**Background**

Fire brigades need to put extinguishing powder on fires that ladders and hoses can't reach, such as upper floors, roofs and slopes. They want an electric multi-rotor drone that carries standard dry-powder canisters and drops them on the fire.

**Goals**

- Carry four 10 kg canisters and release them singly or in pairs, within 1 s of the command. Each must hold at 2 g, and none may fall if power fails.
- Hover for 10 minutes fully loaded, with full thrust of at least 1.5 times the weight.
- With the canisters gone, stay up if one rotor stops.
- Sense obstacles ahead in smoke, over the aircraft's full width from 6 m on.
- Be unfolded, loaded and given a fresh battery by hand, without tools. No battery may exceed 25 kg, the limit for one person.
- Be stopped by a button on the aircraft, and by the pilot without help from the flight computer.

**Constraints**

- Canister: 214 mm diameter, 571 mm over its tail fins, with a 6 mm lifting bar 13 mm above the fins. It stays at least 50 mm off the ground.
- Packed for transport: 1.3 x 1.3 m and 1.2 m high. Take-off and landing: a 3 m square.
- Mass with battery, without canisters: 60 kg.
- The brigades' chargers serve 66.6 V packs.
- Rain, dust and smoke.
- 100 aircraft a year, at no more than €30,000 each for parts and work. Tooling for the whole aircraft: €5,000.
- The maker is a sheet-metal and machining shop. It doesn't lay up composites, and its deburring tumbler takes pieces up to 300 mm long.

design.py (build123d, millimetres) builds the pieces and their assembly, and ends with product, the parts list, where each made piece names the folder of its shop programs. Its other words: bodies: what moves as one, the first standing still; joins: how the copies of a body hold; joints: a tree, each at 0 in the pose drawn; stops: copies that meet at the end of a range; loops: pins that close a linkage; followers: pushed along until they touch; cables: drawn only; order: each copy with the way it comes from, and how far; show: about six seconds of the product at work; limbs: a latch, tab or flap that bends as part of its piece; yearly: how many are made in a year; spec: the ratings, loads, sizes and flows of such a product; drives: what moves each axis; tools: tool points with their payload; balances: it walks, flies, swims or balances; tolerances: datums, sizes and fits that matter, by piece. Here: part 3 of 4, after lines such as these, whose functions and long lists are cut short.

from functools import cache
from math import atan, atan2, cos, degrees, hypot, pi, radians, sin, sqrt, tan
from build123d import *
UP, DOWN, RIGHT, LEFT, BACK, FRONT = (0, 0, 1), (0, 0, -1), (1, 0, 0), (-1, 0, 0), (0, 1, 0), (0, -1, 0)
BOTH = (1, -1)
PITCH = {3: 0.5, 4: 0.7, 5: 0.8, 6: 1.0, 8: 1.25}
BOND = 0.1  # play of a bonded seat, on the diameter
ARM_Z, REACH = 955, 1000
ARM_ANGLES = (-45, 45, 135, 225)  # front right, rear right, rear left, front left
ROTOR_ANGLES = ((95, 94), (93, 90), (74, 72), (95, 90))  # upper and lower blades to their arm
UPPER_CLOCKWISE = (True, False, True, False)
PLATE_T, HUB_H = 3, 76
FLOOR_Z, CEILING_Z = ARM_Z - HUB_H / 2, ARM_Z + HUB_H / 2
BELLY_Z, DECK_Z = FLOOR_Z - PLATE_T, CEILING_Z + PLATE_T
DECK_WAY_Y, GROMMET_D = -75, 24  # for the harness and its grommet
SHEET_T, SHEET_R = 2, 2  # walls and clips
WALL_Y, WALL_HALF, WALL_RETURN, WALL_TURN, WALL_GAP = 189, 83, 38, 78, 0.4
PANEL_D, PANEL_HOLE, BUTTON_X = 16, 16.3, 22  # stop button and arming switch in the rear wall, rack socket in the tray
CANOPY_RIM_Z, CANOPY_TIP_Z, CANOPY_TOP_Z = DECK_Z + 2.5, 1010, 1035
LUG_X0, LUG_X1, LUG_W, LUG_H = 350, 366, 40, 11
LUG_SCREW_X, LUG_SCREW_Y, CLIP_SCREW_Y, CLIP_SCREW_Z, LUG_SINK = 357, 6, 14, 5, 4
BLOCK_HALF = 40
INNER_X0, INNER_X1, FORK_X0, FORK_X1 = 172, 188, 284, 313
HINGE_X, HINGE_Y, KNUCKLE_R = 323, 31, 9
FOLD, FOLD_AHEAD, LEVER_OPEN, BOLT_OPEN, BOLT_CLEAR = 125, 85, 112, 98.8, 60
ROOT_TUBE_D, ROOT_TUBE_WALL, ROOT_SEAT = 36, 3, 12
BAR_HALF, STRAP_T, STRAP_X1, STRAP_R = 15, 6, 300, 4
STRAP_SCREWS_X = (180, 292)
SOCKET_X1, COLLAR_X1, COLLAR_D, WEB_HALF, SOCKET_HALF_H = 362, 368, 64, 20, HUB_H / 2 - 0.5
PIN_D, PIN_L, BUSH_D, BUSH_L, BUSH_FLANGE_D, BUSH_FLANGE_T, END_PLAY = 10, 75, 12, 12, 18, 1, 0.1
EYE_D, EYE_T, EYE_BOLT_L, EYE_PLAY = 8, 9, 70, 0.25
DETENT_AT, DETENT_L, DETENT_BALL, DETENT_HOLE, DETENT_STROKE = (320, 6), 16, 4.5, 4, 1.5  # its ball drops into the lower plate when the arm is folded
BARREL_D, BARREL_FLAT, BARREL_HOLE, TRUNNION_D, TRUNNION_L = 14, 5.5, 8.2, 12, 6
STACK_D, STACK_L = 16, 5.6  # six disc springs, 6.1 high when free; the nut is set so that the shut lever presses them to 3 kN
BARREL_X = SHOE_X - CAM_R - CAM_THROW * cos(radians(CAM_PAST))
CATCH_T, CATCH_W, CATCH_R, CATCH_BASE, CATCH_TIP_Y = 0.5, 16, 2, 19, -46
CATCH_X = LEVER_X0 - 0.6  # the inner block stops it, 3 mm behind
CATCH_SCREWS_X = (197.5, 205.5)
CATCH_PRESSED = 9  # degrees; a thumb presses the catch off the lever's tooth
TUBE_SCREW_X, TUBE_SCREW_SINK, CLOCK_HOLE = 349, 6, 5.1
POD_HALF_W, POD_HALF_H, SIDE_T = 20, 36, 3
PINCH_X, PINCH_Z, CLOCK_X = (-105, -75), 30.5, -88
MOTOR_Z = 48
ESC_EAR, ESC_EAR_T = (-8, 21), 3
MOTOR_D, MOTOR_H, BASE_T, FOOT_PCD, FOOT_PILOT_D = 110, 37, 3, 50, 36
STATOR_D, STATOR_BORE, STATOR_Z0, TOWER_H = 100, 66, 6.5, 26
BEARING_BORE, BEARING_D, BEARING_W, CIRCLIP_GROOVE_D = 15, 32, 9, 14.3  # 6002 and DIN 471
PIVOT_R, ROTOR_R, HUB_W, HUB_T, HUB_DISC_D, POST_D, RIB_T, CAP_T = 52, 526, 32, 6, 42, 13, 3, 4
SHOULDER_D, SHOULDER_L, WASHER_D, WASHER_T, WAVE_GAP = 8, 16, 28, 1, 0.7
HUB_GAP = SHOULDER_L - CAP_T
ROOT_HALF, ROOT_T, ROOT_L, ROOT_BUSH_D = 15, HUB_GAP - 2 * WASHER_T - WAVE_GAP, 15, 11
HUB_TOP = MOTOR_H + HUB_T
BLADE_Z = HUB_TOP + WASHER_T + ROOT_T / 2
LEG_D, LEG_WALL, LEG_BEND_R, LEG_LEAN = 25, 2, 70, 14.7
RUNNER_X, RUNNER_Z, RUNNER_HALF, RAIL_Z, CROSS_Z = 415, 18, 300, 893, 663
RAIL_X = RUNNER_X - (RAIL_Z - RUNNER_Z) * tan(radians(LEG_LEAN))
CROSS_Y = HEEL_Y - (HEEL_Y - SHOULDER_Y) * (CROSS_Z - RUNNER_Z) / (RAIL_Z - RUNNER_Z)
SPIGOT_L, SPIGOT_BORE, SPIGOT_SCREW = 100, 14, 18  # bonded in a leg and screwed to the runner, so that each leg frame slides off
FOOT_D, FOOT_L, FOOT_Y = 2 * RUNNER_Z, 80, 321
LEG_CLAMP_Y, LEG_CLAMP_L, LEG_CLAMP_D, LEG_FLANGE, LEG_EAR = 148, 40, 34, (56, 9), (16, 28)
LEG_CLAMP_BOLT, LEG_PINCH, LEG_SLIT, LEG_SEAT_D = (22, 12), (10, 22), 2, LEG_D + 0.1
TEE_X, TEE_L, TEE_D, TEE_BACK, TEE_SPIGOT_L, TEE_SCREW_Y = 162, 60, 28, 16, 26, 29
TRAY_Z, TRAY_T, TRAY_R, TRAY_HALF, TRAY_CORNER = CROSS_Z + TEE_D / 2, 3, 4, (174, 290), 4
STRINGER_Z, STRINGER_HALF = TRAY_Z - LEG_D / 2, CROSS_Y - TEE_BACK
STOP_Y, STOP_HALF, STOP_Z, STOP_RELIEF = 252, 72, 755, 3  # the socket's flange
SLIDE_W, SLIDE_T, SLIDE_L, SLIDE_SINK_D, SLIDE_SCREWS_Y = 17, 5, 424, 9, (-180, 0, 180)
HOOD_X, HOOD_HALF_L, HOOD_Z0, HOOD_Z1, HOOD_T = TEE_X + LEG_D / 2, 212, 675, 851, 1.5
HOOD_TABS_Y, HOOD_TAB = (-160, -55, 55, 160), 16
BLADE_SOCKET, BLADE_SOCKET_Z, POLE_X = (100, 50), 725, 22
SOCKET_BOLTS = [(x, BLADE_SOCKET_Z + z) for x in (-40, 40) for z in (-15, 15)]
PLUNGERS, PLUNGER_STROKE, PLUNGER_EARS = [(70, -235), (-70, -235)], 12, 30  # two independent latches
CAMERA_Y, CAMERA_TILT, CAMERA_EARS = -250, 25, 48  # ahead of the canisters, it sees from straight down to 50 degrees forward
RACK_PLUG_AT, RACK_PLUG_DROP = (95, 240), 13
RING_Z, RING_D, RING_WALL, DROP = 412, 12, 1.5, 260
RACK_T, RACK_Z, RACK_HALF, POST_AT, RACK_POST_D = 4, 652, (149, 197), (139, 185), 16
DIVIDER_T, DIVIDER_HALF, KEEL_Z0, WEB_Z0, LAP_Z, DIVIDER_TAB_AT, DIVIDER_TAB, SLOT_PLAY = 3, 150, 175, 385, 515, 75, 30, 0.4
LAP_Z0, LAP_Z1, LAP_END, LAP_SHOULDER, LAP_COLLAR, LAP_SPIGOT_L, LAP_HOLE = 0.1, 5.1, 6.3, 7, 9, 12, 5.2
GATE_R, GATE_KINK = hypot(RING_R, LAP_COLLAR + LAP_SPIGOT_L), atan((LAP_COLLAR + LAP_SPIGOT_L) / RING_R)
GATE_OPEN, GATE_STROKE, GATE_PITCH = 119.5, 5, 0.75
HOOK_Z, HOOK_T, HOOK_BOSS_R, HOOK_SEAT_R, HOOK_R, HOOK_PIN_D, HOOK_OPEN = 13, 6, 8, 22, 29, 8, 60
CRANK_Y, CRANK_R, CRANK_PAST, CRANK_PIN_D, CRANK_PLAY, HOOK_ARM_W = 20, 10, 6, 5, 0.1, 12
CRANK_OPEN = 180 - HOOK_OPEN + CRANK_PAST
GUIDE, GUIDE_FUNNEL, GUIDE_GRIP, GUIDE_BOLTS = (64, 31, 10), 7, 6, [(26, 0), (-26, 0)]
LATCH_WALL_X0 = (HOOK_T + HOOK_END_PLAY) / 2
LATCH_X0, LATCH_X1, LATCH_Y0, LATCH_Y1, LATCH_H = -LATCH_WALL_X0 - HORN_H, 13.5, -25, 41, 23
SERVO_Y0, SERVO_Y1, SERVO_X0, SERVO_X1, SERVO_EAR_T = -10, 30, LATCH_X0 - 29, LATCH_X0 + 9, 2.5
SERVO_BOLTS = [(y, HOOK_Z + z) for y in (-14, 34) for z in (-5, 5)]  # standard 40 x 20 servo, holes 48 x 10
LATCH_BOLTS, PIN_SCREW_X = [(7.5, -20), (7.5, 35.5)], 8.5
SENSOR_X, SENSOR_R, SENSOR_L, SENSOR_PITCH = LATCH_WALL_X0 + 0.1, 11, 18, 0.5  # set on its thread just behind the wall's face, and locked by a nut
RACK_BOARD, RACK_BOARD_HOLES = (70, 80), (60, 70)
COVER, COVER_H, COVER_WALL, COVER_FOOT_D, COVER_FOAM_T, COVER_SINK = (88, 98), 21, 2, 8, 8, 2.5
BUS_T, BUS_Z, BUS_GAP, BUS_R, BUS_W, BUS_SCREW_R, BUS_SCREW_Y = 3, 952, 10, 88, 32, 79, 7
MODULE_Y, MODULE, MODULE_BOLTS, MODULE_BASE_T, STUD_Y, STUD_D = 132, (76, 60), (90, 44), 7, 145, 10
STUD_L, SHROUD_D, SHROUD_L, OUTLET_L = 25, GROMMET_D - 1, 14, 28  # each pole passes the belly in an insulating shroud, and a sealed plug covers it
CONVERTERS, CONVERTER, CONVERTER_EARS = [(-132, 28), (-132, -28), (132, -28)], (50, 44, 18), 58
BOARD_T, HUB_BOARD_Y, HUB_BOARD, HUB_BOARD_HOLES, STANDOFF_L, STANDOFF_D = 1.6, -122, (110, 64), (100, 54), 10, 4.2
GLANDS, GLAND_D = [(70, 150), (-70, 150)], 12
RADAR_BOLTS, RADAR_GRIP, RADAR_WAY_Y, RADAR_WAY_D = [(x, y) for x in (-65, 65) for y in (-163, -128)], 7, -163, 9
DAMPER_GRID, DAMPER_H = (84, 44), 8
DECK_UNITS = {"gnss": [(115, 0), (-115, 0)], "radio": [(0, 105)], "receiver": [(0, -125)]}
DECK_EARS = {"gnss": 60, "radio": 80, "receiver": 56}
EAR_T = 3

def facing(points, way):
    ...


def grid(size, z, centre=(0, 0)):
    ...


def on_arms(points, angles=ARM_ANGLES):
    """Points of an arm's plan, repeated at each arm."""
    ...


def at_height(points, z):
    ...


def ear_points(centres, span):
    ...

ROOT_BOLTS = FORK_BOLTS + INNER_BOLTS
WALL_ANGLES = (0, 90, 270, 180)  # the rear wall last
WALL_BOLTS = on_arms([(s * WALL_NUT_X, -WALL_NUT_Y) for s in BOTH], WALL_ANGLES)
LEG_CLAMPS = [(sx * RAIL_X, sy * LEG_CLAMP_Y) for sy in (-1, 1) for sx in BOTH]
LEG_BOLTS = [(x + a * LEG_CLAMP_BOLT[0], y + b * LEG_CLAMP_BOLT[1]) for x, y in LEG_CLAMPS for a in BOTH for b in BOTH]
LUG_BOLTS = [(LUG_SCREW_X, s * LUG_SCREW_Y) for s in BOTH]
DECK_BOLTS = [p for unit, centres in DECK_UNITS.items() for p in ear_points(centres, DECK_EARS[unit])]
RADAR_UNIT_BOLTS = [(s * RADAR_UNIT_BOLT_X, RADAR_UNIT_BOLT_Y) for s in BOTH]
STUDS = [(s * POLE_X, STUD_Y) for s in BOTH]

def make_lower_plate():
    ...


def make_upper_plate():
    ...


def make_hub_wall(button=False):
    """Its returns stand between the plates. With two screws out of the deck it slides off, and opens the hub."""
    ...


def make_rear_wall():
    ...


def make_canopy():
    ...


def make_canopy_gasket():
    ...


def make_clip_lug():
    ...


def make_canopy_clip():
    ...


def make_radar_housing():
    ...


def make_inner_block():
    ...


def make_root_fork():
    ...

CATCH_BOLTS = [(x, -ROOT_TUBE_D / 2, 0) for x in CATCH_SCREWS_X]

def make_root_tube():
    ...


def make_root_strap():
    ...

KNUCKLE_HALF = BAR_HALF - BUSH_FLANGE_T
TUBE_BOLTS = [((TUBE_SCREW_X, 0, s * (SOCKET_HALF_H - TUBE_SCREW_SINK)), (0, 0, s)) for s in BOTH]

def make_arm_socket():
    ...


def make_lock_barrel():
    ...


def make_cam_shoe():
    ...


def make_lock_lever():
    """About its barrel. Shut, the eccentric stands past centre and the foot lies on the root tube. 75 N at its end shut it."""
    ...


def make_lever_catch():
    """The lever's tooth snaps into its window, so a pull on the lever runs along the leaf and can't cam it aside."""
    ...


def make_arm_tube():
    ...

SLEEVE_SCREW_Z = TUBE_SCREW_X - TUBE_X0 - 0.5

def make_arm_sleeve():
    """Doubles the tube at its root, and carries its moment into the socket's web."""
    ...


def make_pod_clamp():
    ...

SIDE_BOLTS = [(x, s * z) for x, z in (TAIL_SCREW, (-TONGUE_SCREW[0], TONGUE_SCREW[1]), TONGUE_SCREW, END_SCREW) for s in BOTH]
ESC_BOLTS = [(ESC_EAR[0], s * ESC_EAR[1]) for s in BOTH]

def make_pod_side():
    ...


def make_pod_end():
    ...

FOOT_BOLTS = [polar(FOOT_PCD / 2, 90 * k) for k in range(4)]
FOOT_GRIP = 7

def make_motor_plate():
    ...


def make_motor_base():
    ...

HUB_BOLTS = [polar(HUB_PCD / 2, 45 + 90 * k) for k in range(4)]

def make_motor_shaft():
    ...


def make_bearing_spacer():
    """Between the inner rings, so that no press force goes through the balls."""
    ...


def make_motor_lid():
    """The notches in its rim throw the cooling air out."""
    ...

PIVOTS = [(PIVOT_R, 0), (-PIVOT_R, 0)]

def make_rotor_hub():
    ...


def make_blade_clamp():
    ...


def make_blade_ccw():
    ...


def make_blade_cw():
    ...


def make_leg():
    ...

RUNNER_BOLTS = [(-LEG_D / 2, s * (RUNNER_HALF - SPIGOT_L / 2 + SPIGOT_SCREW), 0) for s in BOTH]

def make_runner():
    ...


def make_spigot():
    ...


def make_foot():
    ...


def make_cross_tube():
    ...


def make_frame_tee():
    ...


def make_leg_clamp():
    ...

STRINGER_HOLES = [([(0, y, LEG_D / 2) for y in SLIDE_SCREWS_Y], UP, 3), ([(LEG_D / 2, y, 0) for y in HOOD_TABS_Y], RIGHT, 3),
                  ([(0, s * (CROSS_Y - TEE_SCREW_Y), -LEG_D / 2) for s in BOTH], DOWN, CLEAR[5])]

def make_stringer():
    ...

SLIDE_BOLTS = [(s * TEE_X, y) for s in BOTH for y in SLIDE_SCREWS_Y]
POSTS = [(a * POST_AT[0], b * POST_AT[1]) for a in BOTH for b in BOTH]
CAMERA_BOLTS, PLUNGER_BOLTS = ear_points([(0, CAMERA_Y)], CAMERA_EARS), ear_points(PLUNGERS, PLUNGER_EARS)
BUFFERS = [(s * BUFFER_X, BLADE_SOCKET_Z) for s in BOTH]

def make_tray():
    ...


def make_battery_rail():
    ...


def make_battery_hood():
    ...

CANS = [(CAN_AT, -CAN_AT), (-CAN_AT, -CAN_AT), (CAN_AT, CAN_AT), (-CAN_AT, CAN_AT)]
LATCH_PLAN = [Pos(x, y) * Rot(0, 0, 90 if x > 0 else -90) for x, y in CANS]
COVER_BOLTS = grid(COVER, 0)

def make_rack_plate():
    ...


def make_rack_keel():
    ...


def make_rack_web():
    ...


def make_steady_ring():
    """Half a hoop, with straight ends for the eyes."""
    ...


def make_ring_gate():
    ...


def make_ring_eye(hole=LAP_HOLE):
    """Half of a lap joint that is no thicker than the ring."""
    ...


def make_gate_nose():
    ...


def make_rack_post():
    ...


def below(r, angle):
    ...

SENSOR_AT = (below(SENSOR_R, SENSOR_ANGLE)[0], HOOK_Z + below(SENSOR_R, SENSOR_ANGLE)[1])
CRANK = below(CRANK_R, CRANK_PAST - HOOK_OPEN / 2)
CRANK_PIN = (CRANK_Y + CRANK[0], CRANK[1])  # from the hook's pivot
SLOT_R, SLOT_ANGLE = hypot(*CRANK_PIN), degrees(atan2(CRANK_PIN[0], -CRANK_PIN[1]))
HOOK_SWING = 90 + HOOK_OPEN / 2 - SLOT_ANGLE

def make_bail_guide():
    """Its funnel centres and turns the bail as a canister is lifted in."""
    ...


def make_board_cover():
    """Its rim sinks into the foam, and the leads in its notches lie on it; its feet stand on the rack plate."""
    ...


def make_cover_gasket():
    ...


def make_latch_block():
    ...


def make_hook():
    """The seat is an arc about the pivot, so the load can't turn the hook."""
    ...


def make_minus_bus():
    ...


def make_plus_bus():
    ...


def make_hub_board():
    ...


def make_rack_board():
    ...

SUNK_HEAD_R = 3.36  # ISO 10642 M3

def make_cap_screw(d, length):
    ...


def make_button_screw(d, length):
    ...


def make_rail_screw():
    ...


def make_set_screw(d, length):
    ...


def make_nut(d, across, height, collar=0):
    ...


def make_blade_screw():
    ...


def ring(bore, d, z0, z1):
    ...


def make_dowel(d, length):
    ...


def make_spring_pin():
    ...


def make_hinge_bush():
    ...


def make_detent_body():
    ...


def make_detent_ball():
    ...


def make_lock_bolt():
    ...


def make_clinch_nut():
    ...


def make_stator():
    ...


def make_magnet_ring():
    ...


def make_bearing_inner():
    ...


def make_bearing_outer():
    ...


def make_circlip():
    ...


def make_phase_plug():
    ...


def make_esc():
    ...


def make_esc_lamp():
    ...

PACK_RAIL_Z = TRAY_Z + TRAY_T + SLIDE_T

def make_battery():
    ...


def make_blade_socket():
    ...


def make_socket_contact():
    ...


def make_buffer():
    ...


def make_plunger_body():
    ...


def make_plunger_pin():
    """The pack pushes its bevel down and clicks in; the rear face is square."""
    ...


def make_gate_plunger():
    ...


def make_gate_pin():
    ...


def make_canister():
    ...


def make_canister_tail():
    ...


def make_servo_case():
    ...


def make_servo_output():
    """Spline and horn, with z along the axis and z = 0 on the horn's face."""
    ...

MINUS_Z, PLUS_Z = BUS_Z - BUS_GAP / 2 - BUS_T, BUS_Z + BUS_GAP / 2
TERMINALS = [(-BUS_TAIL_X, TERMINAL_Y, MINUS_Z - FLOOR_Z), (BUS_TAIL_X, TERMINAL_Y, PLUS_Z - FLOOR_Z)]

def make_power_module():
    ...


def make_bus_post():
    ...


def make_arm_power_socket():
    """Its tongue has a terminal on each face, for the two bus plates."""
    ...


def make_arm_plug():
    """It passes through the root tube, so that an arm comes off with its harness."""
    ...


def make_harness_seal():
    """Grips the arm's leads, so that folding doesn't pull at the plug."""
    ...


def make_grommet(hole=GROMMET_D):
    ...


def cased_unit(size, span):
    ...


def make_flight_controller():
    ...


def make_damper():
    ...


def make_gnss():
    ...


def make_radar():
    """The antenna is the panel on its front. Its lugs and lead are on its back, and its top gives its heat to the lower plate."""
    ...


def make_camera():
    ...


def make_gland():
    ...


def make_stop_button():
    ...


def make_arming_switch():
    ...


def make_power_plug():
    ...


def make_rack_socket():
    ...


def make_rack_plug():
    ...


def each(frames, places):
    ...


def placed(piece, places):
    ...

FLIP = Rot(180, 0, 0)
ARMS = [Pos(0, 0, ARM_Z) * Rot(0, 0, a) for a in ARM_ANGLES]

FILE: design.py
TIPS = [Pos(0, 0, DECK_Z) * Rot(0, 0, a) for a in ARM_ANGLES]
WALLS = [Pos(0, 0, CEILING_Z) * Rot(0, 0, a) * Rot(0, 180, 0) for a in WALL_ANGLES]
BUS_ARMS = [Pos(0, 0, BUS_Z) * Rot(0, 0, a) for a in ARM_ANGLES]
PODS = each(ARMS, [Pos(REACH, 0, 0)])
POD_HALVES = each(PODS, [Pos(), FLIP])  # the upper drive of each pod, then the lower
MOTORS = each(POD_HALVES, [Pos(0, 0, MOTOR_Z)])
ROTORS = [MOTORS[2 * i + k] * Rot(0, 0, s * ROTOR_ANGLES[i][k]) for i in range(4) for k, s in enumerate(BOTH)]
CLOCKWISE = [upper != bool(k) for upper in UPPER_CLOCKWISE for k in (0, 1)]
BLADES = [[rotor * Rot(0, 0, a) * Pos(PIVOT_R, 0, BLADE_Z) * (FLIP if m % 2 else Pos()) for a in (0, 180)] for m, rotor in enumerate(ROTORS)]
BEARINGS = each(MOTORS, [Pos(), Pos(0, 0, TOWER_H - BEARING_W)])
LEGS = [Plane((sx * RUNNER_X, 0, RUNNER_Z), x_dir=(0, sy, 0), z_dir=(sy * cos(radians(LEG_LEAN)), 0, sx * sy * sin(radians(LEG_LEAN)))).location for sy in (-1, 1) for sx in BOTH]
ENDS = [Rot(0, 0, a) for a in (0, 180)]  # front and rear, or right and left
CLAMPS = [Pos(x, y, RAIL_Z) * Rot(0, 0, 0 if x > 0 else 180) for x, y in LEG_CLAMPS]
STRINGERS = each(ENDS, [Pos(TEE_X, 0, STRINGER_Z)])
RUNNERS = each(ENDS, [Pos(RUNNER_X, 0, RUNNER_Z)])
SPIGOTS = [Plane((sx * RUNNER_X, sy * (RUNNER_HALF - SPIGOT_L / 2), RUNNER_Z), x_dir=(-sx, 0, 0), z_dir=(0, sy, 0)).location for sy in (-1, 1) for sx in BOTH]
SPIGOTS += facing([(s * RAIL_X, -SPIGOT_L / 2, RAIL_Z) for s in BOTH], BACK)
LATCHES = [Pos(0, 0, RACK_Z) * place for place in LATCH_PLAN]
HOOK_FACE = Plane((-HOOK_T / 2, 0, HOOK_Z), x_dir=BACK, z_dir=RIGHT).location
CRANK_FACES = each(LATCHES, [Plane((-LATCH_WALL_X0, CRANK_Y, HOOK_Z), x_dir=BACK, z_dir=RIGHT).location])
RINGS = [Pos(x, y, RING_Z) * Rot(0, 0, degrees(atan2(y, x))) for x, y in CANS]  # x points out through the gate
HINGE_SIDES = [1 if x * y > 0 else -1 for x, y in CANS]

def ring_ends(half, end):
    """For each ring: half is 1 on the gate and -1 on the fixed half, end is 1 at the hinge and -1 at the latch."""
    places = [Plane((0, end * side * GATE_R, 0), x_dir=(0, 0, half), z_dir=(half * cos(GATE_KINK), -end * side * sin(GATE_KINK), 0)) for side in HINGE_SIDES]
    return [frame * place.location for frame, place in zip(RINGS, places)]


RING_EYES = ring_ends(-1, 1) + ring_ends(-1, -1) + ring_ends(1, 1)
GATE_HINGES, GATE_LATCHES = ([frame * Pos(0, end * side * GATE_R, LAP_Z1) for frame, side in zip(RINGS, HINGE_SIDES)] for end in BOTH)
BOARD_Z, RACK_BOARD_Z = BELLY_Z + STANDOFF_L, RACK_Z - RACK_T + STANDOFF_L
BUTTONS = [(s * BUTTON_X, WALL_Y + SHEET_T / 2, ARM_Z) for s in BOTH]

if __name__ == "__main__":
    assembly = Compound(children=[
        Pos(0, 0, BELLY_Z) * make_lower_plate(),  # Lower plate-1
        Pos(0, 0, CEILING_Z) * make_upper_plate(),  # Upper plate-1
        *placed(make_hub_wall(), WALLS[:3]),  # Hub wall
        WALLS[3] * make_rear_wall(),  # Rear wall-1
        *placed(make_clinch_nut(), facing(at_height(WALL_BOLTS, CEILING_Z - SHEET_T), DOWN)),  # Wall nut
        *placed(make_button_screw(4, 8), facing(at_height(WALL_BOLTS, DECK_Z), UP)),  # Wall screw
        Pos(0, 0, CANOPY_RIM_Z) * make_canopy(),  # Canopy-1
        Pos(0, 0, DECK_Z) * make_canopy_gasket(),  # Canopy gasket-1
        *placed(make_clip_lug(), TIPS),  # Clip lug
        *placed(make_cap_screw(3, 10), each(TIPS, facing(at_height(LUG_BOLTS, LUG_H - LUG_SINK), UP))),  # Lug screw
        *placed(make_canopy_clip(), TIPS),  # Canopy clip
        *placed(make_button_screw(3, 8), each(TIPS, facing([(LUG_X1 + SHEET_T, s * CLIP_SCREW_Y, CLIP_SCREW_Z) for s in BOTH], RIGHT))),  # Clip screw
        Pos(0, 0, BELLY_Z) * make_radar_housing(),  # Radar housing-1
        *placed(make_cap_screw(3, 10), facing(at_height(RADAR_BOLTS, BELLY_Z - RADAR_GRIP), DOWN)),  # Housing screw
        Pos(0, 0, BELLY_Z) * make_radar(),  # Radar-1
        *placed(make_cap_screw(3, 8), facing(at_height(RADAR_UNIT_BOLTS, FLOOR_Z), UP)),  # Radar screw
        Pos(0, RADAR_WAY_Y, BELLY_Z) * make_grommet(RADAR_WAY_D),  # Belly grommet-1

        *placed(make_inner_block(), ARMS),  # Inner block
        *placed(make_root_fork(), ARMS),  # Root fork
        *placed(make_root_tube(), ARMS),  # Root tube
        *placed(make_root_strap(), each(ARMS, [Plane.XZ.offset(-BLOCK_HALF).location])),  # Root strap
        *placed(make_button_screw(4, 12), each(ARMS, facing([(x, BLOCK_HALF, 0) for x in STRAP_SCREWS_X], BACK))),  # Strap screw
        *placed(make_button_screw(5, 12), facing(at_height(on_arms(ROOT_BOLTS), BELLY_Z), DOWN)),  # Lower root screw
        *placed(make_button_screw(5, 12), facing(at_height(on_arms(ROOT_BOLTS), DECK_Z), UP)),  # Upper root screw
        *placed(make_lever_catch(), ARMS),  # Lever catch
        *placed(make_button_screw(3, 4), each(ARMS, facing([(x, y - CATCH_T, z) for x, y, z in CATCH_BOLTS], FRONT))),  # Catch screw
        *placed(make_dowel(PIN_D, PIN_L), each(ARMS, [Pos(HINGE_X, HINGE_Y, -HUB_H / 2)])),  # Hinge pin
        *placed(make_arm_socket(), ARMS),  # Arm socket
        *placed(make_hinge_bush(), each(ARMS, [Pos(HINGE_X, HINGE_Y) * turn * Pos(0, 0, KNUCKLE_HALF) for turn in (Pos(), FLIP)])),  # Hinge bush
        *placed(make_spring_pin(), each(ARMS, [Pos(HINGE_X, -HINGE_Y, -BAR_HALF)])),  # Bolt pin
        *placed(make_lock_bolt(), each(ARMS, [Pos(HINGE_X, -HINGE_Y)])),  # Lock bolt
        *placed(make_lock_barrel(), each(ARMS, [Pos(BARREL_X, -HINGE_Y, -BAR_HALF)])),  # Lock barrel
        *placed(ring(BARREL_HOLE, STACK_D, 0, STACK_L), each(ARMS, facing([(BARREL_X - BARREL_FLAT, -HINGE_Y, 0)], LEFT))),  # Disc spring stack
        *placed(make_nut(EYE_D, 13, 6.8, collar=2.4), each(ARMS, facing([(BARREL_X - BARREL_FLAT - STACK_L, -HINGE_Y, 0)], LEFT))),  # Lock nut
        *placed(ring(TRUNNION_D, BARREL_D, -TRUNNION_L, 0), each(ARMS, [Pos(BARREL_X, -HINGE_Y) * turn * Pos(0, 0, BAR_HALF) for turn in (Pos(), FLIP)])),  # Lever bush
        *placed(make_cam_shoe(), ARMS),  # Cam shoe
        *placed(make_detent_body(), each(ARMS, [Pos(*DETENT_AT, -SOCKET_HALF_H)])),  # Detent body
        *placed(make_detent_ball(), each(ARMS, [Pos(*DETENT_AT, -HUB_H / 2)])),  # Detent ball
        *placed(make_lock_lever(), each(ARMS, [Pos(BARREL_X, -HINGE_Y)])),  # Lock lever
        *placed(make_arm_tube(), ARMS),  # Arm tube
        *placed(make_arm_sleeve(), each(ARMS, [Plane((TUBE_SCREW_X - SLEEVE_SCREW_Z, 0, 0), x_dir=UP, z_dir=RIGHT).location])),  # Arm sleeve
        *placed(make_cap_screw(5, 16), each(ARMS, [facing([p], way)[0] for p, way in TUBE_BOLTS])),  # Tube screw

        *placed(make_pod_clamp(), PODS),  # Pod clamp
        *placed(make_cap_screw(5, 35), each(PODS, facing([(x, -POD_HALF_W, PINCH_Z) for x in PINCH_X], FRONT))),  # Pinch screw
        *placed(make_button_screw(5, 16), each(PODS, facing([(CLOCK_X, 0, -POD_HALF_H)], DOWN))),  # Clocking screw
        *placed(make_pod_side(), each(POD_HALVES, [Plane.XZ.offset(-POD_HALF_W - SIDE_T).location])),  # Pod side
        *placed(make_button_screw(4, 10), each(POD_HALVES, facing([(x, POD_HALF_W + SIDE_T, z) for x, z in SIDE_BOLTS], BACK))),  # Pod screw
        *placed(make_pod_end(), PODS),  # Pod end
        *placed(make_esc(), POD_HALVES),  # Motor controller
        *placed(make_esc_lamp(), POD_HALVES),  # Controller lamp
        *placed(make_phase_plug(), POD_HALVES),  # Phase plug
        *placed(make_cap_screw(3, 6), each(POD_HALVES, facing([(x, POD_HALF_W + SIDE_T + ESC_EAR_T, z) for x, z in ESC_BOLTS], BACK))),  # Controller screw
        *placed(make_motor_plate(), MOTORS),  # Motor plate
        *placed(make_cap_screw(5, 16), each(MOTORS, facing(at_height(FOOT_BOLTS, -FOOT_GRIP), DOWN))),  # Motor screw
        *placed(make_motor_base(), MOTORS),  # Motor base
        *placed(make_stator(), MOTORS),  # Stator
        *placed(make_bearing_outer(), BEARINGS),  # Bearing outer ring
        *placed(make_bearing_inner(), BEARINGS),  # Bearing inner ring
        *placed(make_motor_shaft(), ROTORS),  # Motor shaft
        *placed(make_circlip(), ROTORS),  # Circlip
        *placed(make_bearing_spacer(), each(ROTORS, [Pos(0, 0, BEARING_W)])),  # Bearing spacer
        *placed(make_motor_lid(), ROTORS),  # Motor lid
        *placed(make_magnet_ring(), ROTORS),  # Magnet ring
        *placed(make_rotor_hub(), each(ROTORS, [Pos(0, 0, MOTOR_H)])),  # Rotor hub
        *placed(make_cap_screw(4, 16), each(ROTORS, facing(at_height(HUB_BOLTS, HUB_TOP), UP))),  # Hub screw
        *placed(make_blade_clamp(), each(ROTORS, [Pos(0, 0, HUB_TOP + HUB_GAP)])),  # Blade clamp
        *placed(make_blade_screw(), each(ROTORS, facing(at_height(PIVOTS, HUB_TOP + SHOULDER_L), UP))),  # Blade screw
        *placed(ring(SHOULDER_D + 0.2, WASHER_D, 0, WASHER_T), each(ROTORS, [Pos(x, y, z) for x, y in PIVOTS for z in (HUB_TOP, BLADE_Z + ROOT_T / 2)])),  # Blade washer
        *placed(ring(8.4, 16, 0, 0.5), each(ROTORS, facing(at_height(PIVOTS, HUB_TOP + HUB_GAP - WAVE_GAP), UP))),  # Wave washer
        *placed(make_blade_cw(), [place for pair, cw in zip(BLADES, CLOCKWISE) if cw for place in pair]),  # Blade CW
        *placed(make_blade_ccw(), [place for pair, cw in zip(BLADES, CLOCKWISE) if not cw for place in pair]),  # Blade CCW
        *placed(ring(SHOULDER_D + 0.05, ROOT_BUSH_D - BOND, -4.5, 4.5), [place for pair in BLADES for place in pair]),  # Blade bush

        *placed(make_leg_clamp(), CLAMPS),  # Leg clamp
        *placed(make_button_screw(5, 12), facing(at_height(LEG_BOLTS, FLOOR_Z), UP)),  # Leg clamp screw
        *placed(make_cap_screw(4, 16), each(CLAMPS, facing([(LEG_EAR[0] / 2, s * LEG_PINCH[0], -LEG_PINCH[1]) for s in BOTH], RIGHT))),  # Leg pinch screw
        *placed(make_leg(), LEGS),  # Leg
        *placed(make_cross_tube(), each(ENDS, [Pos(0, -CROSS_Y, CROSS_Z) * Rot(-LEG_LEAN, 0, 0)])),  # Cross tube
        *placed(make_frame_tee(), each(ENDS, [Pos(s * TEE_X, -CROSS_Y, CROSS_Z) for s in BOTH])),  # Frame tee
        *placed(make_runner(), RUNNERS),  # Runner
        *placed(make_button_screw(5, 22), each(RUNNERS, facing(RUNNER_BOLTS, LEFT))),  # Runner screw
        *placed(make_spigot(), SPIGOTS),  # Spigot
        *placed(make_foot(), facing([(s * RUNNER_X, y - FOOT_L / 2, RUNNER_Z) for y in (-FOOT_Y, FOOT_Y) for s in BOTH], BACK)),  # Foot
        *placed(make_stringer(), STRINGERS),  # Stringer
        *placed(make_button_screw(5, 16), each(STRINGERS, facing(STRINGER_HOLES[2][0], DOWN))),  # Stringer screw
        Pos(0, 0, TRAY_Z) * make_tray(),  # Tray-1
        *placed(make_battery_rail(), [Pos(s * TEE_X, 0, TRAY_Z + TRAY_T) for s in BOTH]),  # Battery rail
        *placed(make_rail_screw(), facing(at_height(SLIDE_BOLTS, PACK_RAIL_Z - SLIDE_SINK_D / 2 + SUNK_HEAD_R), UP)),  # Rail screw
        Pos() * make_battery_hood(),  # Battery hood-1
        *placed(make_button_screw(3, 5), each(STRINGERS, facing([(LEG_D / 2 + HOOD_T, y, 0) for y in HOOD_TABS_Y], RIGHT))),  # Hood screw
        Pos() * make_battery(),  # Battery-1
        Pos() * make_blade_socket(),  # Battery socket-1
        *placed(make_socket_contact(), [Pos(s * POLE_X, 0, 0) for s in BOTH]),  # Socket contact
        *placed(make_buffer(), facing([(x, STOP_Y, z) for x, z in BUFFERS], FRONT)),  # Pack buffer
        *placed(make_button_screw(4, 10), facing([(x, STOP_Y + TRAY_T, z) for x, z in SOCKET_BOLTS + BUFFERS], BACK)),  # Socket screw
        *placed(make_plunger_body(), [Pos(x, y, TRAY_Z) for x, y in PLUNGERS]),  # Plunger body
        *placed(make_plunger_pin(), [Pos(x, y, TRAY_Z) for x, y in PLUNGERS]),  # Plunger pin
        *placed(make_cap_screw(3, 6), facing(at_height(PLUNGER_BOLTS, TRAY_Z - EAR_T), DOWN)),  # Plunger screw
        Pos(0, CAMERA_Y, TRAY_Z) * make_camera(),  # Camera-1
        *placed(make_cap_screw(3, 6), facing(at_height(CAMERA_BOLTS, TRAY_Z - EAR_T), DOWN)),  # Camera screw
        Pos(*RACK_PLUG_AT, TRAY_Z) * make_rack_socket(),  # Rack socket-1
        facing([(*RACK_PLUG_AT, TRAY_Z)], DOWN)[0] * make_nut(PANEL_D, 19, 3),  # Socket nut-1
        Pos(*RACK_PLUG_AT, TRAY_Z) * make_rack_plug(),  # Rack plug-1

        *placed(make_rack_post(), facing(at_height(POSTS, RACK_Z), UP)),  # Rack post
        *placed(make_button_screw(6, 12), facing(at_height(POSTS, TRAY_Z + TRAY_T), UP)),  # Post screw
        *placed(make_cap_screw(6, 16), facing(at_height(POSTS, RACK_Z - RACK_T), DOWN)),  # Rack screw
        Pos(0, 0, RACK_Z - RACK_T) * make_rack_plate(),  # Rack plate-1
        Plane.YZ.offset(-DIVIDER_T / 2).location * make_rack_keel(),  # Rack keel-1
        Plane.XZ.offset(-DIVIDER_T / 2).location * make_rack_web(),  # Rack web-1
        *placed(make_steady_ring(), each(RINGS, [Rot(0, 0, 180)])),  # Steady ring
        *placed(make_ring_gate(), RINGS),  # Ring gate
        *placed(make_ring_eye(), RING_EYES),  # Ring eye
        *placed(make_gate_nose(), ring_ends(1, -1)),  # Gate nose
        *placed(make_button_screw(5, 18), GATE_HINGES),  # Gate screw
        *placed(make_nut(5, 8, 4.7, collar=1.5), each(GATE_HINGES, [Pos(0, 0, -2 * LAP_Z1) * FLIP])),  # Gate nut
        *placed(make_gate_plunger(), GATE_LATCHES),  # Gate plunger
        *placed(make_gate_pin(), GATE_LATCHES),  # Gate pin
        *placed(make_latch_block(), LATCHES),  # Latch block
        *placed(make_cap_screw(4, 12), each(LATCHES, facing(at_height(LATCH_BOLTS, -RACK_T), DOWN))),  # Latch screw
        *placed(make_dowel(HOOK_PIN_D, 18), each(LATCHES, facing([(LATCH_X1, 0, HOOK_Z)], LEFT))),  # Hook pin
        *placed(make_set_screw(4, 6), each(LATCHES, [Pos(PIN_SCREW_X, 0, LATCH_H)])),  # Pin screw
        *placed(make_hook(), each(LATCHES, [HOOK_FACE])),  # Hook
        *placed(make_servo_case(), LATCHES),  # Servo case
        *placed(make_servo_output(), CRANK_FACES),  # Servo output
        *placed(ring(3, CRANK_PIN_D, 0, HOOK_T), each(CRANK_FACES, [Pos(*CRANK)])),  # Crank pin
        *placed(make_button_screw(3, 8), each(CRANK_FACES, [Pos(*CRANK, -3) * FLIP])),  # Horn screw
        *placed(make_cap_screw(3, 10), each(LATCHES, facing([(LATCH_X0 - SERVO_EAR_T, y, z) for y, z in SERVO_BOLTS], LEFT))),  # Servo screw
        *placed(make_dowel(5, SENSOR_L), each(LATCHES, facing([(SENSOR_X, *SENSOR_AT)], RIGHT))),  # Hook switch
        *placed(make_nut(5, 7, 2.5), each(LATCHES, facing([(LATCH_X1, *SENSOR_AT)], RIGHT))),  # Switch nut
        *placed(make_bail_guide(), each(LATCHES, [Pos(0, 0, -RACK_T)])),  # Bail guide
        *placed(make_cap_screw(3, 10), each(LATCHES, facing(at_height(GUIDE_BOLTS, -RACK_T - GUIDE_GRIP), DOWN))),  # Guide screw
        *placed(make_canister(), LATCH_PLAN),  # Canister
        *placed(make_canister_tail(), LATCH_PLAN),  # Canister tail
        Pos(0, 0, RACK_BOARD_Z) * make_rack_board(),  # Rack board-1
        Pos(0, 0, RACK_Z) * make_cover_gasket(),  # Cover gasket-1
        Pos(0, 0, RACK_Z) * make_board_cover(),  # Board cover-1
        *placed(make_button_screw(3, 25), facing(at_height(COVER_BOLTS, RACK_Z + COVER_H), UP)),  # Cover screw

        Pos(0, HUB_BOARD_Y, BOARD_Z) * make_hub_board(),  # Hub board-1
        *placed(ring(3, STANDOFF_D, 0, STANDOFF_L), facing(grid(HUB_BOARD_HOLES, BELLY_Z, (0, HUB_BOARD_Y)) + grid(RACK_BOARD_HOLES, RACK_Z - RACK_T), UP)),  # Standoff
        *placed(make_button_screw(3, 6), facing(grid(HUB_BOARD_HOLES, BOARD_Z + BOARD_T, (0, HUB_BOARD_Y)) + grid(RACK_BOARD_HOLES, RACK_BOARD_Z + BOARD_T), UP)),  # Board screw
        Pos(0, 0, FLOOR_Z) * make_power_module(),  # Power module-1
        *placed(ring(STUD_D, SHROUD_D, -SHROUD_L, 0), [Pos(x, y, FLOOR_Z) for x, y in STUDS]),  # Pole shroud
        *placed(make_power_plug(), [Pos(x, y, FLOOR_Z) for x, y in STUDS]),  # Power plug
        *placed(make_button_screw(4, 8), facing(grid(MODULE_BOLTS, BELLY_Z, (0, MODULE_Y)), DOWN)),  # Module screw
        Pos(0, 0, FLOOR_Z) * make_bus_post(),  # Bus post-1
        Pos(0, 0, MINUS_Z) * make_minus_bus(),  # Minus bus-1
        Pos(0, 0, PLUS_Z) * make_plus_bus(),  # Plus bus-1
        *placed(make_button_screw(6, 12), facing([(0, 0, BELLY_Z)], DOWN) + facing([(0, 0, MINUS_Z + BUS_T)] + [(x, y, FLOOR_Z + z + BUS_T) for x, y, z in TERMINALS], UP)),  # Bus screw
        *placed(make_arm_power_socket(), BUS_ARMS),  # Arm power socket
        *placed(make_button_screw(5, 10), each(BUS_ARMS, each([Pos(), FLIP], [Pos(BUS_SCREW_R, BUS_SCREW_Y, BUS_GAP / 2 + BUS_T)]))),  # Terminal screw
        *placed(make_arm_plug(), BUS_ARMS),  # Arm plug
        *placed(make_harness_seal(), ARMS),  # Harness seal
        *placed(cased_unit(CONVERTER, CONVERTER_EARS), facing(at_height(CONVERTERS[:2], FLOOR_Z), UP)),  # Avionics converter
        Pos(*CONVERTERS[2], FLOOR_Z) * cased_unit(CONVERTER, CONVERTER_EARS),  # Servo converter-1
        *placed(make_cap_screw(3, 6), facing(at_height(ear_points(CONVERTERS, CONVERTER_EARS), FLOOR_Z + EAR_T), UP)),  # Converter screw
        *placed(make_gland(), facing(at_height(GLANDS, FLOOR_Z), UP)),  # Cable gland
        *placed(make_nut(GLAND_D, 17, 5), facing(at_height(GLANDS, BELLY_Z), DOWN)),  # Gland nut
        Pos(0, DECK_WAY_Y, CEILING_Z) * make_grommet(),  # Deck grommet-1
        facing(BUTTONS, BACK)[0] * make_stop_button(),  # Stop button-1
        facing(BUTTONS, BACK)[1] * make_arming_switch(),  # Arming switch-1
        *placed(make_nut(PANEL_D, 19, 3), each([Pos(0, -SHEET_T)], facing(BUTTONS, FRONT))),  # Button nut
        *placed(make_damper(), facing(grid(DAMPER_GRID, DECK_Z), UP)),  # Damper
        Pos(0, 0, DECK_Z + DAMPER_H) * make_flight_controller(),  # Flight controller-1
        *placed(make_button_screw(3, 6), facing(grid(DAMPER_GRID, DECK_Z + DAMPER_H + EAR_T), UP)),  # Damper screw
        *placed(make_gnss(), facing(at_height(DECK_UNITS["gnss"], DECK_Z), UP)),  # Satellite receiver
        Pos(*DECK_UNITS["radio"][0], DECK_Z) * cased_unit((70, 45, 16), DECK_EARS["radio"]),  # Radio link-1
        Pos(*DECK_UNITS["receiver"][0], DECK_Z) * cased_unit((46, 28, 12), DECK_EARS["receiver"]),  # Control receiver-1
        *placed(make_cap_screw(3, 6), facing(at_height(DECK_BOLTS, DECK_Z + EAR_T), UP)),  # Deck screw
    ])


# ---------------------------------------------------------------- What the pieces are
BLACK, POWDER, STEEL = "black anodised", "#202020 paint", "stainless steel"
AL, AL_HARD, AL_SHEET = "aluminium 6061-T6", "aluminium 7075-T6", "aluminium 5052-H32"


def made(material, finish, *names, **more):
    return {name: {"folder": name.lower().replace(" ", "_"), "material": material, "finish": finish, **more} for name in names}


def standard(size, *names):
    return {name: {"bought": size, "finish": "blackened steel"} for name in names}


def unit(name, finish, grams, *threads, **more):
    return {"bought": name, "finish": finish, "grams": grams, **({"threads": list(threads)} if threads else {}), **more}


def thread(d, start, way, length, male=False, pitch=None):
    return {"male": male, "d": d, "pitch": pitch or PITCH[d], "from": list(start), "to": [p + w * length for p, w in zip(start, way)]}


MOTOR_KIT = "frameless outrunner motor 10020, 70 rpm/V, 18S, 6 kW peak, varnished"
PROPELLER = "folding propeller blade 41 x 14, carbon-epoxy laminate, in balanced pairs, root proved to 8 kN"
ESC = "potted FOC motor controller 18S 120 A, with navigation lamp"
SERVO = "waterproof brushless servo 40 x 20, 8.4 V 3 A, 4 N m, steel gears, with horn"
EXTINGUISHER = "dry-powder extinguishing canister 10 kg, with finned tail and bail"
PACK_SOCKET = "shrouded blade socket 100 V 800 A peak, with floating crimp contacts and data pins"
PLUNGER = "flanged spring latch, bevelled bolt 10 x 16, stroke 12, 15 to 30 N, with knob and rest position"
GATE_PLUNGER = "miniature spring indexing plunger M8 x 0.75, pin 5, stroke 5"
MAIN_SWITCH = "solid-state main switch 100 V 800 A, with precharge, fuse, current sensor, three looped-through enable inputs and fused converter outputs"
DETENT = "spring ball plunger M8 x 16, 38 to 65 N, with locking patch"
PANEL_NUT = unit("panel nut M16 x 1", STEEL, 3, thread(PANEL_D, (0, 0, 0), UP, 3, pitch=1))

PIECES = {
    **made(AL, BLACK, "Lower plate", "Upper plate", "Clip lug", "Inner block", "Root tube", "Root strap", "Arm tube", "Arm sleeve", "Pod clamp", "Pod side", "Pod end",
           "Motor plate", "Motor base", "Motor lid", "Leg clamp", "Rack post", "Latch block", "Ring eye", "Gate nose"),
    **made(AL_HARD, BLACK, "Root fork", "Arm socket", "Lock lever", "Rotor hub", "Blade clamp"),
    **made(AL_SHEET, POWDER, "Hub wall", "Rear wall", "Canopy clip", "Tray", "Battery hood", "Rack plate", "Rack keel", "Rack web", "Steady ring", "Ring gate"),
    **made(AL, POWDER, "Leg", "Cross tube", "Frame tee", "Runner", "Stringer"),
    **made(AL, "aluminium", "Spigot"),
    **made("stainless steel 303", STEEL, "Motor shaft", "Bearing spacer"),
    **made("stainless steel 420", STEEL, "Lock barrel"),  # from quenched and tempered bar
    **made("phosphor bronze", "blackened bronze", "Cam shoe"),  # greased
    **made("stainless steel 304", STEEL, "Hook"),
    **made("stainless spring steel 301", "blackened steel", "Lever catch", flexible=True),
    **made("ASA", "#f5333f plastic", "Canopy"),
    **made("ASA", "#a0a0a0 plastic", "Radar housing"),
    **made("ASA", "black plastic", "Bail guide", "Board cover"),
    **made("foam", "black rubber", "Canopy gasket", "Cover gasket"),
    **made("rubber EPDM", "#e02530 rubber", "Foot"),
    **made("acetal (POM)", "black plastic", "Battery rail"),
    **made("copper", "copper", "Minus bus", "Plus bus"),
    **made("FR4", "green", "Hub board", "Rack board"),  # lacquered against damp
    # Screws are of class 10.9, with a black zinc-flake coat. All are set with threadlocker.
    **standard("ISO4762 M3x6", "Controller screw", "Converter screw", "Deck screw", "Plunger screw", "Camera screw"),
    **standard("ISO4762 M3x8", "Radar screw"),
    **standard("ISO4762 M3x10", "Lug screw", "Housing screw", "Servo screw", "Guide screw"),
    **standard("ISO4762 M4x12", "Latch screw"),
    **standard("ISO4762 M4x16", "Hub screw", "Leg pinch screw"),
    **standard("ISO4762 M5x16", "Tube screw", "Motor screw"),
    **standard("ISO4762 M5x35", "Pinch screw"),
    **standard("ISO4762 M6x16", "Rack screw"),
    **standard("ISO7380 M3x4", "Catch screw"),
    **standard("ISO7380 M3x5", "Hood screw"),
    **standard("ISO7380 M3x6", "Board screw", "Damper screw"),
    **standard("ISO7380 M3x8", "Clip screw", "Horn screw"),
    **standard("ISO7380 M4x8", "Wall screw", "Module screw"),
    **standard("ISO7380 M4x10", "Pod screw", "Socket screw"),
    **standard("ISO7380 M4x12", "Strap screw"),
    **standard("ISO7380 M5x10", "Terminal screw"),

    **standard("ISO7380 M5x12", "Leg clamp screw", "Lower root screw", "Upper root screw"),
    **standard("ISO7380 M5x16", "Clocking screw", "Stringer screw"),
    **standard("ISO7380 M5x22", "Runner screw"),
    **standard("ISO7380 M6x12", "Post screw", "Bus screw"),
    **standard("ISO10642 M3x10", "Rail screw"),
    **standard("ISO4026 M4x6", "Pin screw"),
    **standard("ISO7040 M8", "Lock nut"),
    **standard("ISO7040 M5", "Gate nut"),
    **standard("ISO7380 M5x18", "Gate screw"),
    **standard("ISO7380 M3x25", "Cover screw"),
    "Wave washer": {"bought": "DIN137 M8"},
    "Hinge pin": {"bought": "ISO2338 10x75", "material": "stainless steel 303", "finish": STEEL},
    "Hook pin": {"bought": "ISO2338 8x18", "material": "stainless steel 303", "finish": STEEL},
    "Wall nut": {"bought": "CLINCH M4"},
    "Standoff": {"bought": "STANDOFF M3x10"},
    "Cable gland": {"bought": "GLAND M12", "finish": "black plastic"},
    "Bearing outer ring": {"bought": "BEARING 6002"},
    "Bearing inner ring": {"bought": "BEARING 6002"},
    "Circlip": unit("circlip DIN 471 15 x 1", STEEL, 1, material="stainless spring steel 301", flexible=True),
    "Bolt pin": unit("slotted spring pin ISO 8752 8 x 30, 8.6 when free", STEEL, 7, material="stainless spring steel 301"),
    "Hinge bush": unit("flanged bronze bush 10 x 12 x 13, PTFE lined", "bronze", 5, material="phosphor bronze"),
    "Lever bush": unit("wrapped bronze bush 12 x 14 x 6, PTFE lined", "bronze", 2, material="phosphor bronze"),
    "Disc spring stack": unit("disc springs DIN 2093 A16 (16 x 8.2 x 0.9), two opposed packs of three, 3 kN at 0.5 mm", "blackened steel", 6, material="stainless spring steel 301"),
    "Detent body": unit(DETENT, STEEL, 4, thread(8, (0, 0, 0), UP, DETENT_L, True)),
    "Detent ball": unit(DETENT, STEEL, 0.4),
    "Lock bolt": unit("eye bolt DIN 444 B M8 x 70, A2-70", "blackened steel", 37, thread(8, (-EYE_BOLT_L, 0, 0), RIGHT, 22, True, 1.25), material="stainless steel 304"),
    "Blade screw": unit("low-head shoulder screw 8 x 16, M6 x 6, class 12.9", "blackened steel", 10, thread(6, (0, 0, -SHOULDER_L), DOWN, HUB_T, True), material="alloy steel 42CrMo4"),
    "Blade washer": unit("PTFE washer 8.2 x 28 x 1", "black plastic", 1, material="PTFE"),
    "Blade CW": unit(f"{PROPELLER}, clockwise", "#3a3a3a plastic", 105),
    "Blade CCW": unit(f"{PROPELLER}, counter-clockwise", "#3a3a3a plastic", 105),
    "Blade bush": unit("bronze root bush 8 x 11 x 9, bonded in by the blade's maker", "bronze", 3.5, material="phosphor bronze"),
    "Stator": unit(MOTOR_KIT, "copper", 620),
    "Magnet ring": unit(MOTOR_KIT, "#262626 paint", 255),
    "Motor controller": unit(ESC, BLACK, 150),
    "Controller lamp": unit(ESC, "#4c4c4c plastic", 30),
    "Phase plug": unit("keyed sealed latching plug, three 4 mm bullets, 70 A, 120 A peak", "black plastic", 8),
    "Battery": unit("hard-cased slide-in lithium battery 18S 66.6 V 57 Ah, with protection, thermistors and charge lamps", "#9a9a9a plastic", 23000),
    "Battery socket": unit(PACK_SOCKET, "black plastic", 150, *[thread(4, (x, STOP_Y, z), FRONT, 10) for x, z in SOCKET_BOLTS]),
    "Socket contact": unit(PACK_SOCKET, "copper", 70, material="copper"),
    "Plunger body": unit(PLUNGER, BLACK, 25),
    "Plunger pin": unit(PLUNGER, "blackened steel", 30),
    "Pack buffer": unit("rubber buffer 15 x 30, M4 socket, 40 Shore A", "black rubber", 7, thread(4, (0, 0, 0), UP, 8), material="rubber EPDM"),
    "Canister": unit(EXTINGUISHER, "#b0161c paint", 9600, prop=True),
    "Canister tail": unit(EXTINGUISHER, "#242424 plastic", 400, prop=True),
    "Servo case": unit(SERVO, BLACK, 72),
    "Servo output": unit(SERVO, "aluminium", 6),
    "Crank pin": unit("round threaded spacer M3, 5 x 6", "brass", 0.7, thread(3, (0, 0, 0), UP, HOOK_T), material="brass C360"),
    "Gate plunger": unit(GATE_PLUNGER, "blackened steel", 6, thread(8, (0, 0, 0), DOWN, LAP_Z1 - LAP_Z0, True, GATE_PITCH)),
    "Gate pin": unit(GATE_PLUNGER, "blackened steel", 5),
    "Hook switch": unit("inductive proximity switch M5 x 0.5 x 18, range 1.5, 5 V, IP67", STEEL, 2, thread(5, (0, 0, 0), UP, SENSOR_L, True, SENSOR_PITCH)),
    "Switch nut": unit("thin nut M5 x 0.5", STEEL, 0.4, thread(5, (0, 0, 0), UP, 2.5, pitch=SENSOR_PITCH)),
    "Power module": unit(MAIN_SWITCH, BLACK, 380, *[thread(6, p, DOWN, 12) for p in TERMINALS],
                         *[thread(4, p, UP, MODULE_BASE_T) for p in grid(MODULE_BOLTS, 0, (0, MODULE_Y))]),
    "Pole shroud": unit(MAIN_SWITCH, "black plastic", 7, material="PBT-GF30 V0"),
    "Power plug": unit("keyed latching angle plug, 10 mm pin, touch-proof, IP67, crimped on 50 mm2, 350 A, 800 A peak", "black plastic", 45),
    "Bus post": unit("busbar insulator M6 x 27", "red plastic", 25, thread(6, (0, 0, 0), UP, 11), thread(6, (0, 0, MINUS_Z - FLOOR_Z), DOWN, 11)),
    "Arm power socket": unit("keyed busbar socket 200 A, 2 + 6 pins", "yellow plastic", 45, *[thread(5, (BUS_SCREW_R, s * BUS_SCREW_Y, s * BUS_GAP / 2), (0, 0, -s), 8.5) for s in BOTH]),
    "Arm plug": unit("keyed latching plug 200 A, 2 + 6 pins", "yellow plastic", 40),
    "Harness seal": unit("split cable seal for a 30 bore, pierced for six leads", "black rubber", 9, material="rubber EPDM"),
    "Deck grommet": unit("split snap-in grommet for a 24 hole, bore 18", "black rubber", 2, material="rubber EPDM"),
    "Belly grommet": unit("split snap-in grommet for a 9 hole, bore 3", "black rubber", 0.6, material="rubber EPDM"),
    "Gland nut": unit("gland lock nut M12 x 1.5", "black plastic", 1, thread(GLAND_D, (0, 0, 0), UP, 5, pitch=1.5)),
    "Avionics converter": unit("potted DC converter 100 V to 12 V 5 A", BLACK, 70),
    "Servo converter": unit("potted DC converter 100 V to 8.4 V 8 A", BLACK, 70),
    "Stop button": unit("guarded latching stop button 16 mm, 24 V 1 A, IP67", "red plastic", 14, thread(PANEL_D, (0, 0, 0), DOWN, 10, True, 1)),
    "Arming switch": unit("key switch 16 mm, 24 V 1 A, IP65", STEEL, 18, thread(PANEL_D, (0, 0, 0), DOWN, 10, True, 1)),
    "Button nut": PANEL_NUT,
    "Socket nut": PANEL_NUT,
    "Damper": unit("rubber bobbin mount 8 x 8, M3 stud and socket", "black rubber", 2, thread(3, (0, 0, 0), DOWN, PLATE_T, True), thread(3, (0, 0, DAMPER_H), DOWN, 5)),
    "Flight controller": unit("flight controller 12 V 5 W, triple inertial unit and barometer", BLACK, 90),
    "Satellite receiver": unit("RTK satellite receiver with antenna, 5 V 1 W; the pair gives the heading", "black plastic", 40),
    "Radio link": unit("video and data radio 12 V 10 W, with strip antennas", BLACK, 75),
    "Control receiver": unit("remote-control receiver 5 V 1 W", "black plastic", 18),
    "Radar": unit("obstacle radar 77 GHz, 12 V 3 W, slim upright case with the antenna on its front, field 28 degrees wide and 30 high", "black plastic", 110, *[thread(3, p, DOWN, 8) for p in at_height(RADAR_UNIT_BOLTS, 0)]),
    "Camera": unit("thermal camera with laser range finder, 12 V 3 W, IP67", "black plastic", 70),
    "Rack socket": unit("sealed keyed panel socket M16, 19 pins of 3 A", STEEL, 22, thread(PANEL_D, (0, 0, TRAY_T), DOWN, TRAY_T + 6, True, 1)),
    "Rack plug": unit("sealed keyed angle plug M16, 19 pins of 3 A", "black plastic", 24),
}


def of(name, index=0, count=1):
    """The copies of a piece that belong to one arm, motor or latch."""
    return [f"{name}-{index * count + k + 1}" for k in range(count)]


def one(name, index=0):
    return of(name, index)[0]


def some(index, **counts):
    return [copy for name, count in counts.items() for copy in of(name.replace("_", " "), index, count)]


def point(frame, *p):
    return [round(v, 3) for v in (frame * Pos(*p)).position]


def way(frame, direction):
    return [round(v, 5) for v in (frame * Pos(*direction)).position - frame.position]


def blades_of(m):
    return of("Blade CW" if CLOCKWISE[m] else "Blade CCW", m // 2, 2)


CORNERS = ("front right", "rear right", "rear left", "front left")
ROTOR_NAMES = [f"{corner} {height} rotor" for corner in CORNERS for height in ("upper", "lower")]
BODIES, JOINTS, STOPS, JOINS, DRIVES, LIMBS, LOOPS, FOLLOWERS = {"frame": ["Lower plate-1"]}, [], [], [], [], [], [], []


def joint(name, kind, on, copies, at, axis, stops=(), **more):
    """Adds a joint, with the body of the same name that it moves."""
    BODIES[name] = copies
    JOINTS.append({"name": name, "type": kind, "on": on, "moves": name, "at": at, "axis": list(axis), **more})
    STOPS.extend({"joint": name, "at": value, "between": list(pair)} for value, *pair in stops)


def join(kind, *pairs):
    JOINS.extend([*pair, kind] for pair in pairs)


def unlocked(corner):
    return {f"{corner} lever": LEVER_OPEN, f"{corner} bolt": BOLT_CLEAR}


for i, (corner, frame) in enumerate(zip(CORNERS, ARMS)):
    arm, ahead = f"{corner} arm", CORNERS[(i + 1) % 4]  # each arm folds in behind the one ahead of it
    fork, shoe, socket, tube, lever, bolt = (one(name, i) for name in ("Root fork", "Cam shoe", "Arm socket", "Arm tube", "Lock lever", "Lock bolt"))
    joint(arm, "hinge", "frame",
          some(i, Arm_socket=1, Detent_body=1, Hinge_bush=2, Bolt_pin=1, Arm_tube=1, Arm_sleeve=1, Tube_screw=2, Pod_clamp=1, Pinch_screw=2, Clocking_screw=1, Pod_side=2, Pod_screw=16, Pod_end=1,
               Motor_controller=2, Controller_lamp=2, Phase_plug=2, Controller_screw=4, Motor_plate=2, Motor_screw=8, Motor_base=2, Stator=2, Bearing_outer_ring=4),
          point(frame, HINGE_X, HINGE_Y, 0), UP, [(0, socket, fork), (FOLD, socket, fork)],
          range=[0, FOLD], after={**unlocked(corner), **unlocked(ahead), f"{ahead} arm": FOLD_AHEAD}, holds_by=[lever, shoe])
    joint(f"{corner} bolt", "hinge", arm, some(i, Lock_bolt=1, Lock_barrel=1, Disc_spring_stack=1, Lock_nut=1), point(frame, HINGE_X, -HINGE_Y, 0), UP, [(0, bolt, fork), (BOLT_OPEN, lever, tube)],
          range=[0, BOLT_OPEN], after={f"{corner} lever": LEVER_OPEN}, holds_by="hand")
    joint(f"{corner} lever", "hinge", f"{corner} bolt", some(i, Lock_lever=1, Lever_bush=2), point(frame, BARREL_X, -HINGE_Y, 0), UP, [(0, lever, one("Root tube", i)), (LEVER_OPEN, lever, shoe)],
          range=[0, LEVER_OPEN], after={f"{corner} catch": CATCH_PRESSED}, holds_by=[one("Lever catch", i), lever])
    joint(f"{corner} detent", "slide", arm, of("Detent ball", i), point(frame, *DETENT_AT, -SOCKET_HALF_H), DOWN, range=[0, DETENT_STROKE])
    FOLLOWERS.append({"joint": f"{corner} detent", "between": [one("Detent ball", i), "Lower plate-1"], "toward": 1})
    root = -ROOT_TUBE_D / 2 - CATCH_T - CATCH_R
    LIMBS.append({"name": f"{corner} catch", "of": one("Lever catch", i), "box": [[INNER_X1, CATCH_TIP_Y - 1, -CATCH_W], [CATCH_SCREWS_X[0], root, CATCH_W]],
                  "at": point(frame, CATCH_X, root, 0), "axis": list(DOWN), "range": [0, CATCH_PRESSED]})
    join("glue", (one("Root tube", i), fork), (one("Root tube", i), one("Inner block", i)), (tube, socket), (one("Arm sleeve", i), tube), (shoe, fork))
    join("press", (one("Hinge pin", i), fork), (one("Bolt pin", i), socket), *[(bush, socket) for bush in of("Hinge bush", i, 2)], *[(bush, lever) for bush in of("Lever bush", i, 2)])
    join("clamp", (one("Pod clamp", i), tube), (one("Leg clamp", i), one("Leg", i)))
    join("linked", (one("Lock barrel", i), bolt))  # strung on the bolt, and clamped between nut and lever while the lock is shut
    join("press", (one("Harness seal", i), one("Inner block", i)))
    join("press", (one("Arm plug", i), one("Arm power socket", i)))  # plugged in and held by its own latch

for m, (name, frame) in enumerate(zip(ROTOR_NAMES, ROTORS)):
    shaft, base = one("Motor shaft", m), one("Motor base", m)
    joint(name, "hinge", f"{CORNERS[m // 2]} arm",
          some(m, Motor_shaft=1, Bearing_inner_ring=2, Bearing_spacer=1, Circlip=1, Motor_lid=1, Magnet_ring=1, Rotor_hub=1, Hub_screw=4, Blade_clamp=1, Blade_screw=2, Blade_washer=4, Wave_washer=2),
          point(frame, 0, 0, TOWER_H / 2), DOWN if CLOCKWISE[m] else UP)
    DRIVES.append({"joint": name, "by": some(m, Stator=1, Magnet_ring=1), "rated": 9, "peak": 16, "speed": 19200, "brake": False})
    for k, copy in enumerate(blades_of(m)):
        bush = one("Blade bush", 2 * m + k)
        join("glue", (bush, copy))
        joint(f"{name} blade {k + 1}", "hinge", name, [copy, bush], point(BLADES[m][k], 0, 0, 0), UP, [(a, copy, one("Rotor hub", m)) for a in (-90, 90)],
              range=[-90, 90], holds_by=[one("Blade washer", 4 * m + 2 * k + 1), copy])  # pressed by the wave washer
    join("glue", (one("Stator", m), base), (one("Magnet ring", m), one("Motor lid", m)))
    join("glue", *[(c, base) for c in of("Bearing outer ring", m, 2)])  # with retaining compound
    join("press", *[(c, shaft) for c in of("Bearing inner ring", m, 2)])
    join("press", (one("Phase plug", m), one("Motor controller", m)))  # plugged in and held by its own latch
    join("snap", (one("Circlip", m), shaft))

for j, frame in enumerate(LATCHES):
    hook, crank, gate = (f"{name} {j + 1}" for name in ("hook", "crank", "gate"))
    joint(crank, "hinge", "frame", some(j, Servo_output=1, Crank_pin=1, Horn_screw=1), point(frame, 0, CRANK_Y, HOOK_Z), way(frame, LEFT),
          [(0, one("Crank pin", j), one("Hook", j))], range=[0, CRANK_OPEN])
    joint(hook, "hinge", "frame", of("Hook", j), point(frame, 0, 0, HOOK_Z), way(frame, RIGHT))
    LOOPS.append({"between": [hook, crank], "type": "slot", "at": point(frame * HOOK_FACE, *CRANK_PIN, HOOK_T / 2), "axis": way(frame, RIGHT),
                  "along": way(frame, (0, *below(1, SLOT_ANGLE)))})
    DRIVES.append({"joint": crank, "by": some(j, Servo_case=1, Servo_output=1), "rated": 2, "peak": 4, "speed": 300, "brake": False})
    joint(gate, "hinge", "frame", [one("Ring eye", 8 + j), *some(j, Ring_gate=1, Gate_nose=1, Gate_plunger=1)], point(GATE_HINGES[j], 0, 0, -LAP_Z1), (0, 0, HINGE_SIDES[j]),
          [(0, one("Gate nose", j), one("Ring eye", 4 + j)), (GATE_OPEN, one("Ring eye", 8 + j), one("Ring eye", j))],
          range=[0, GATE_OPEN], after={f"gate pin {j + 1}": GATE_STROKE}, holds_by=[one("Gate pin", j), one("Ring eye", 4 + j)])
    joint(f"gate pin {j + 1}", "slide", gate, of("Gate pin", j), point(GATE_LATCHES[j], 0, 0, 0), UP, range=[0, GATE_STROKE], holds_by=some(j, Gate_plunger=1, Gate_pin=1))
    join("glue", *[(one("Ring eye", k + j), one("Steady ring", j)) for k in (0, 4)], *[(end, one("Ring gate", j)) for end in (one("Ring eye", 8 + j), one("Gate nose", j))])
    joint(f"canister {j + 1}", "slide", "frame", some(j, Canister=1, Canister_tail=1), [*CANS[j], RING_Z], DOWN,
          range=[0, DROP], after={crank: CRANK_OPEN, hook: HOOK_SWING}, comes_out=True, holds_by=[one("Hook", j), one("Canister tail", j)])
    join("press", (one("Hook pin", j), one("Latch block", j)))
    join("weld", (one("Steady ring", j), "Rack keel-1"), (one("Steady ring", j), "Rack web-1"))  # TIG, like all welds here
    join("weld", (one("Leg", j), one("Cross tube", j // 2)), (one("Frame tee", j), one("Cross tube", j // 2)))
    join("glue", (one("Spigot", j), one("Leg", j)))
    join("press", (one("Foot", j), one("Leg", j)), (one("Standoff", j), "Lower plate-1"), (one("Standoff", 4 + j), "Rack plate-1"))

WALL_COPIES = [*of("Hub wall", 0, 3), "Rear wall-1"]
join("press", *[(nut, wall) for k, wall in enumerate(WALL_COPIES) for nut in of("Wall nut", k, 2)])
join("press", ("Rack plug-1", "Rack socket-1"))  # plugged in and held by its own screw collar
join("press", *[(plug, "Power module-1") for plug in of("Power plug", 0, 2)])  # plugged in and held by their own latches
join("snap", ("Deck grommet-1", "Upper plate-1"), ("Belly grommet-1", "Lower plate-1"))
join("weld", ("Rack keel-1", "Rack web-1"), ("Rack keel-1", "Rack plate-1"), ("Rack web-1", "Rack plate-1"))
join("glue", ("Canopy gasket-1", "Upper plate-1"), ("Cover gasket-1", "Rack plate-1"))
join("glue", ("Spigot-5", "Leg-1"), ("Spigot-6", "Leg-2"))  # the rear legs slide onto these
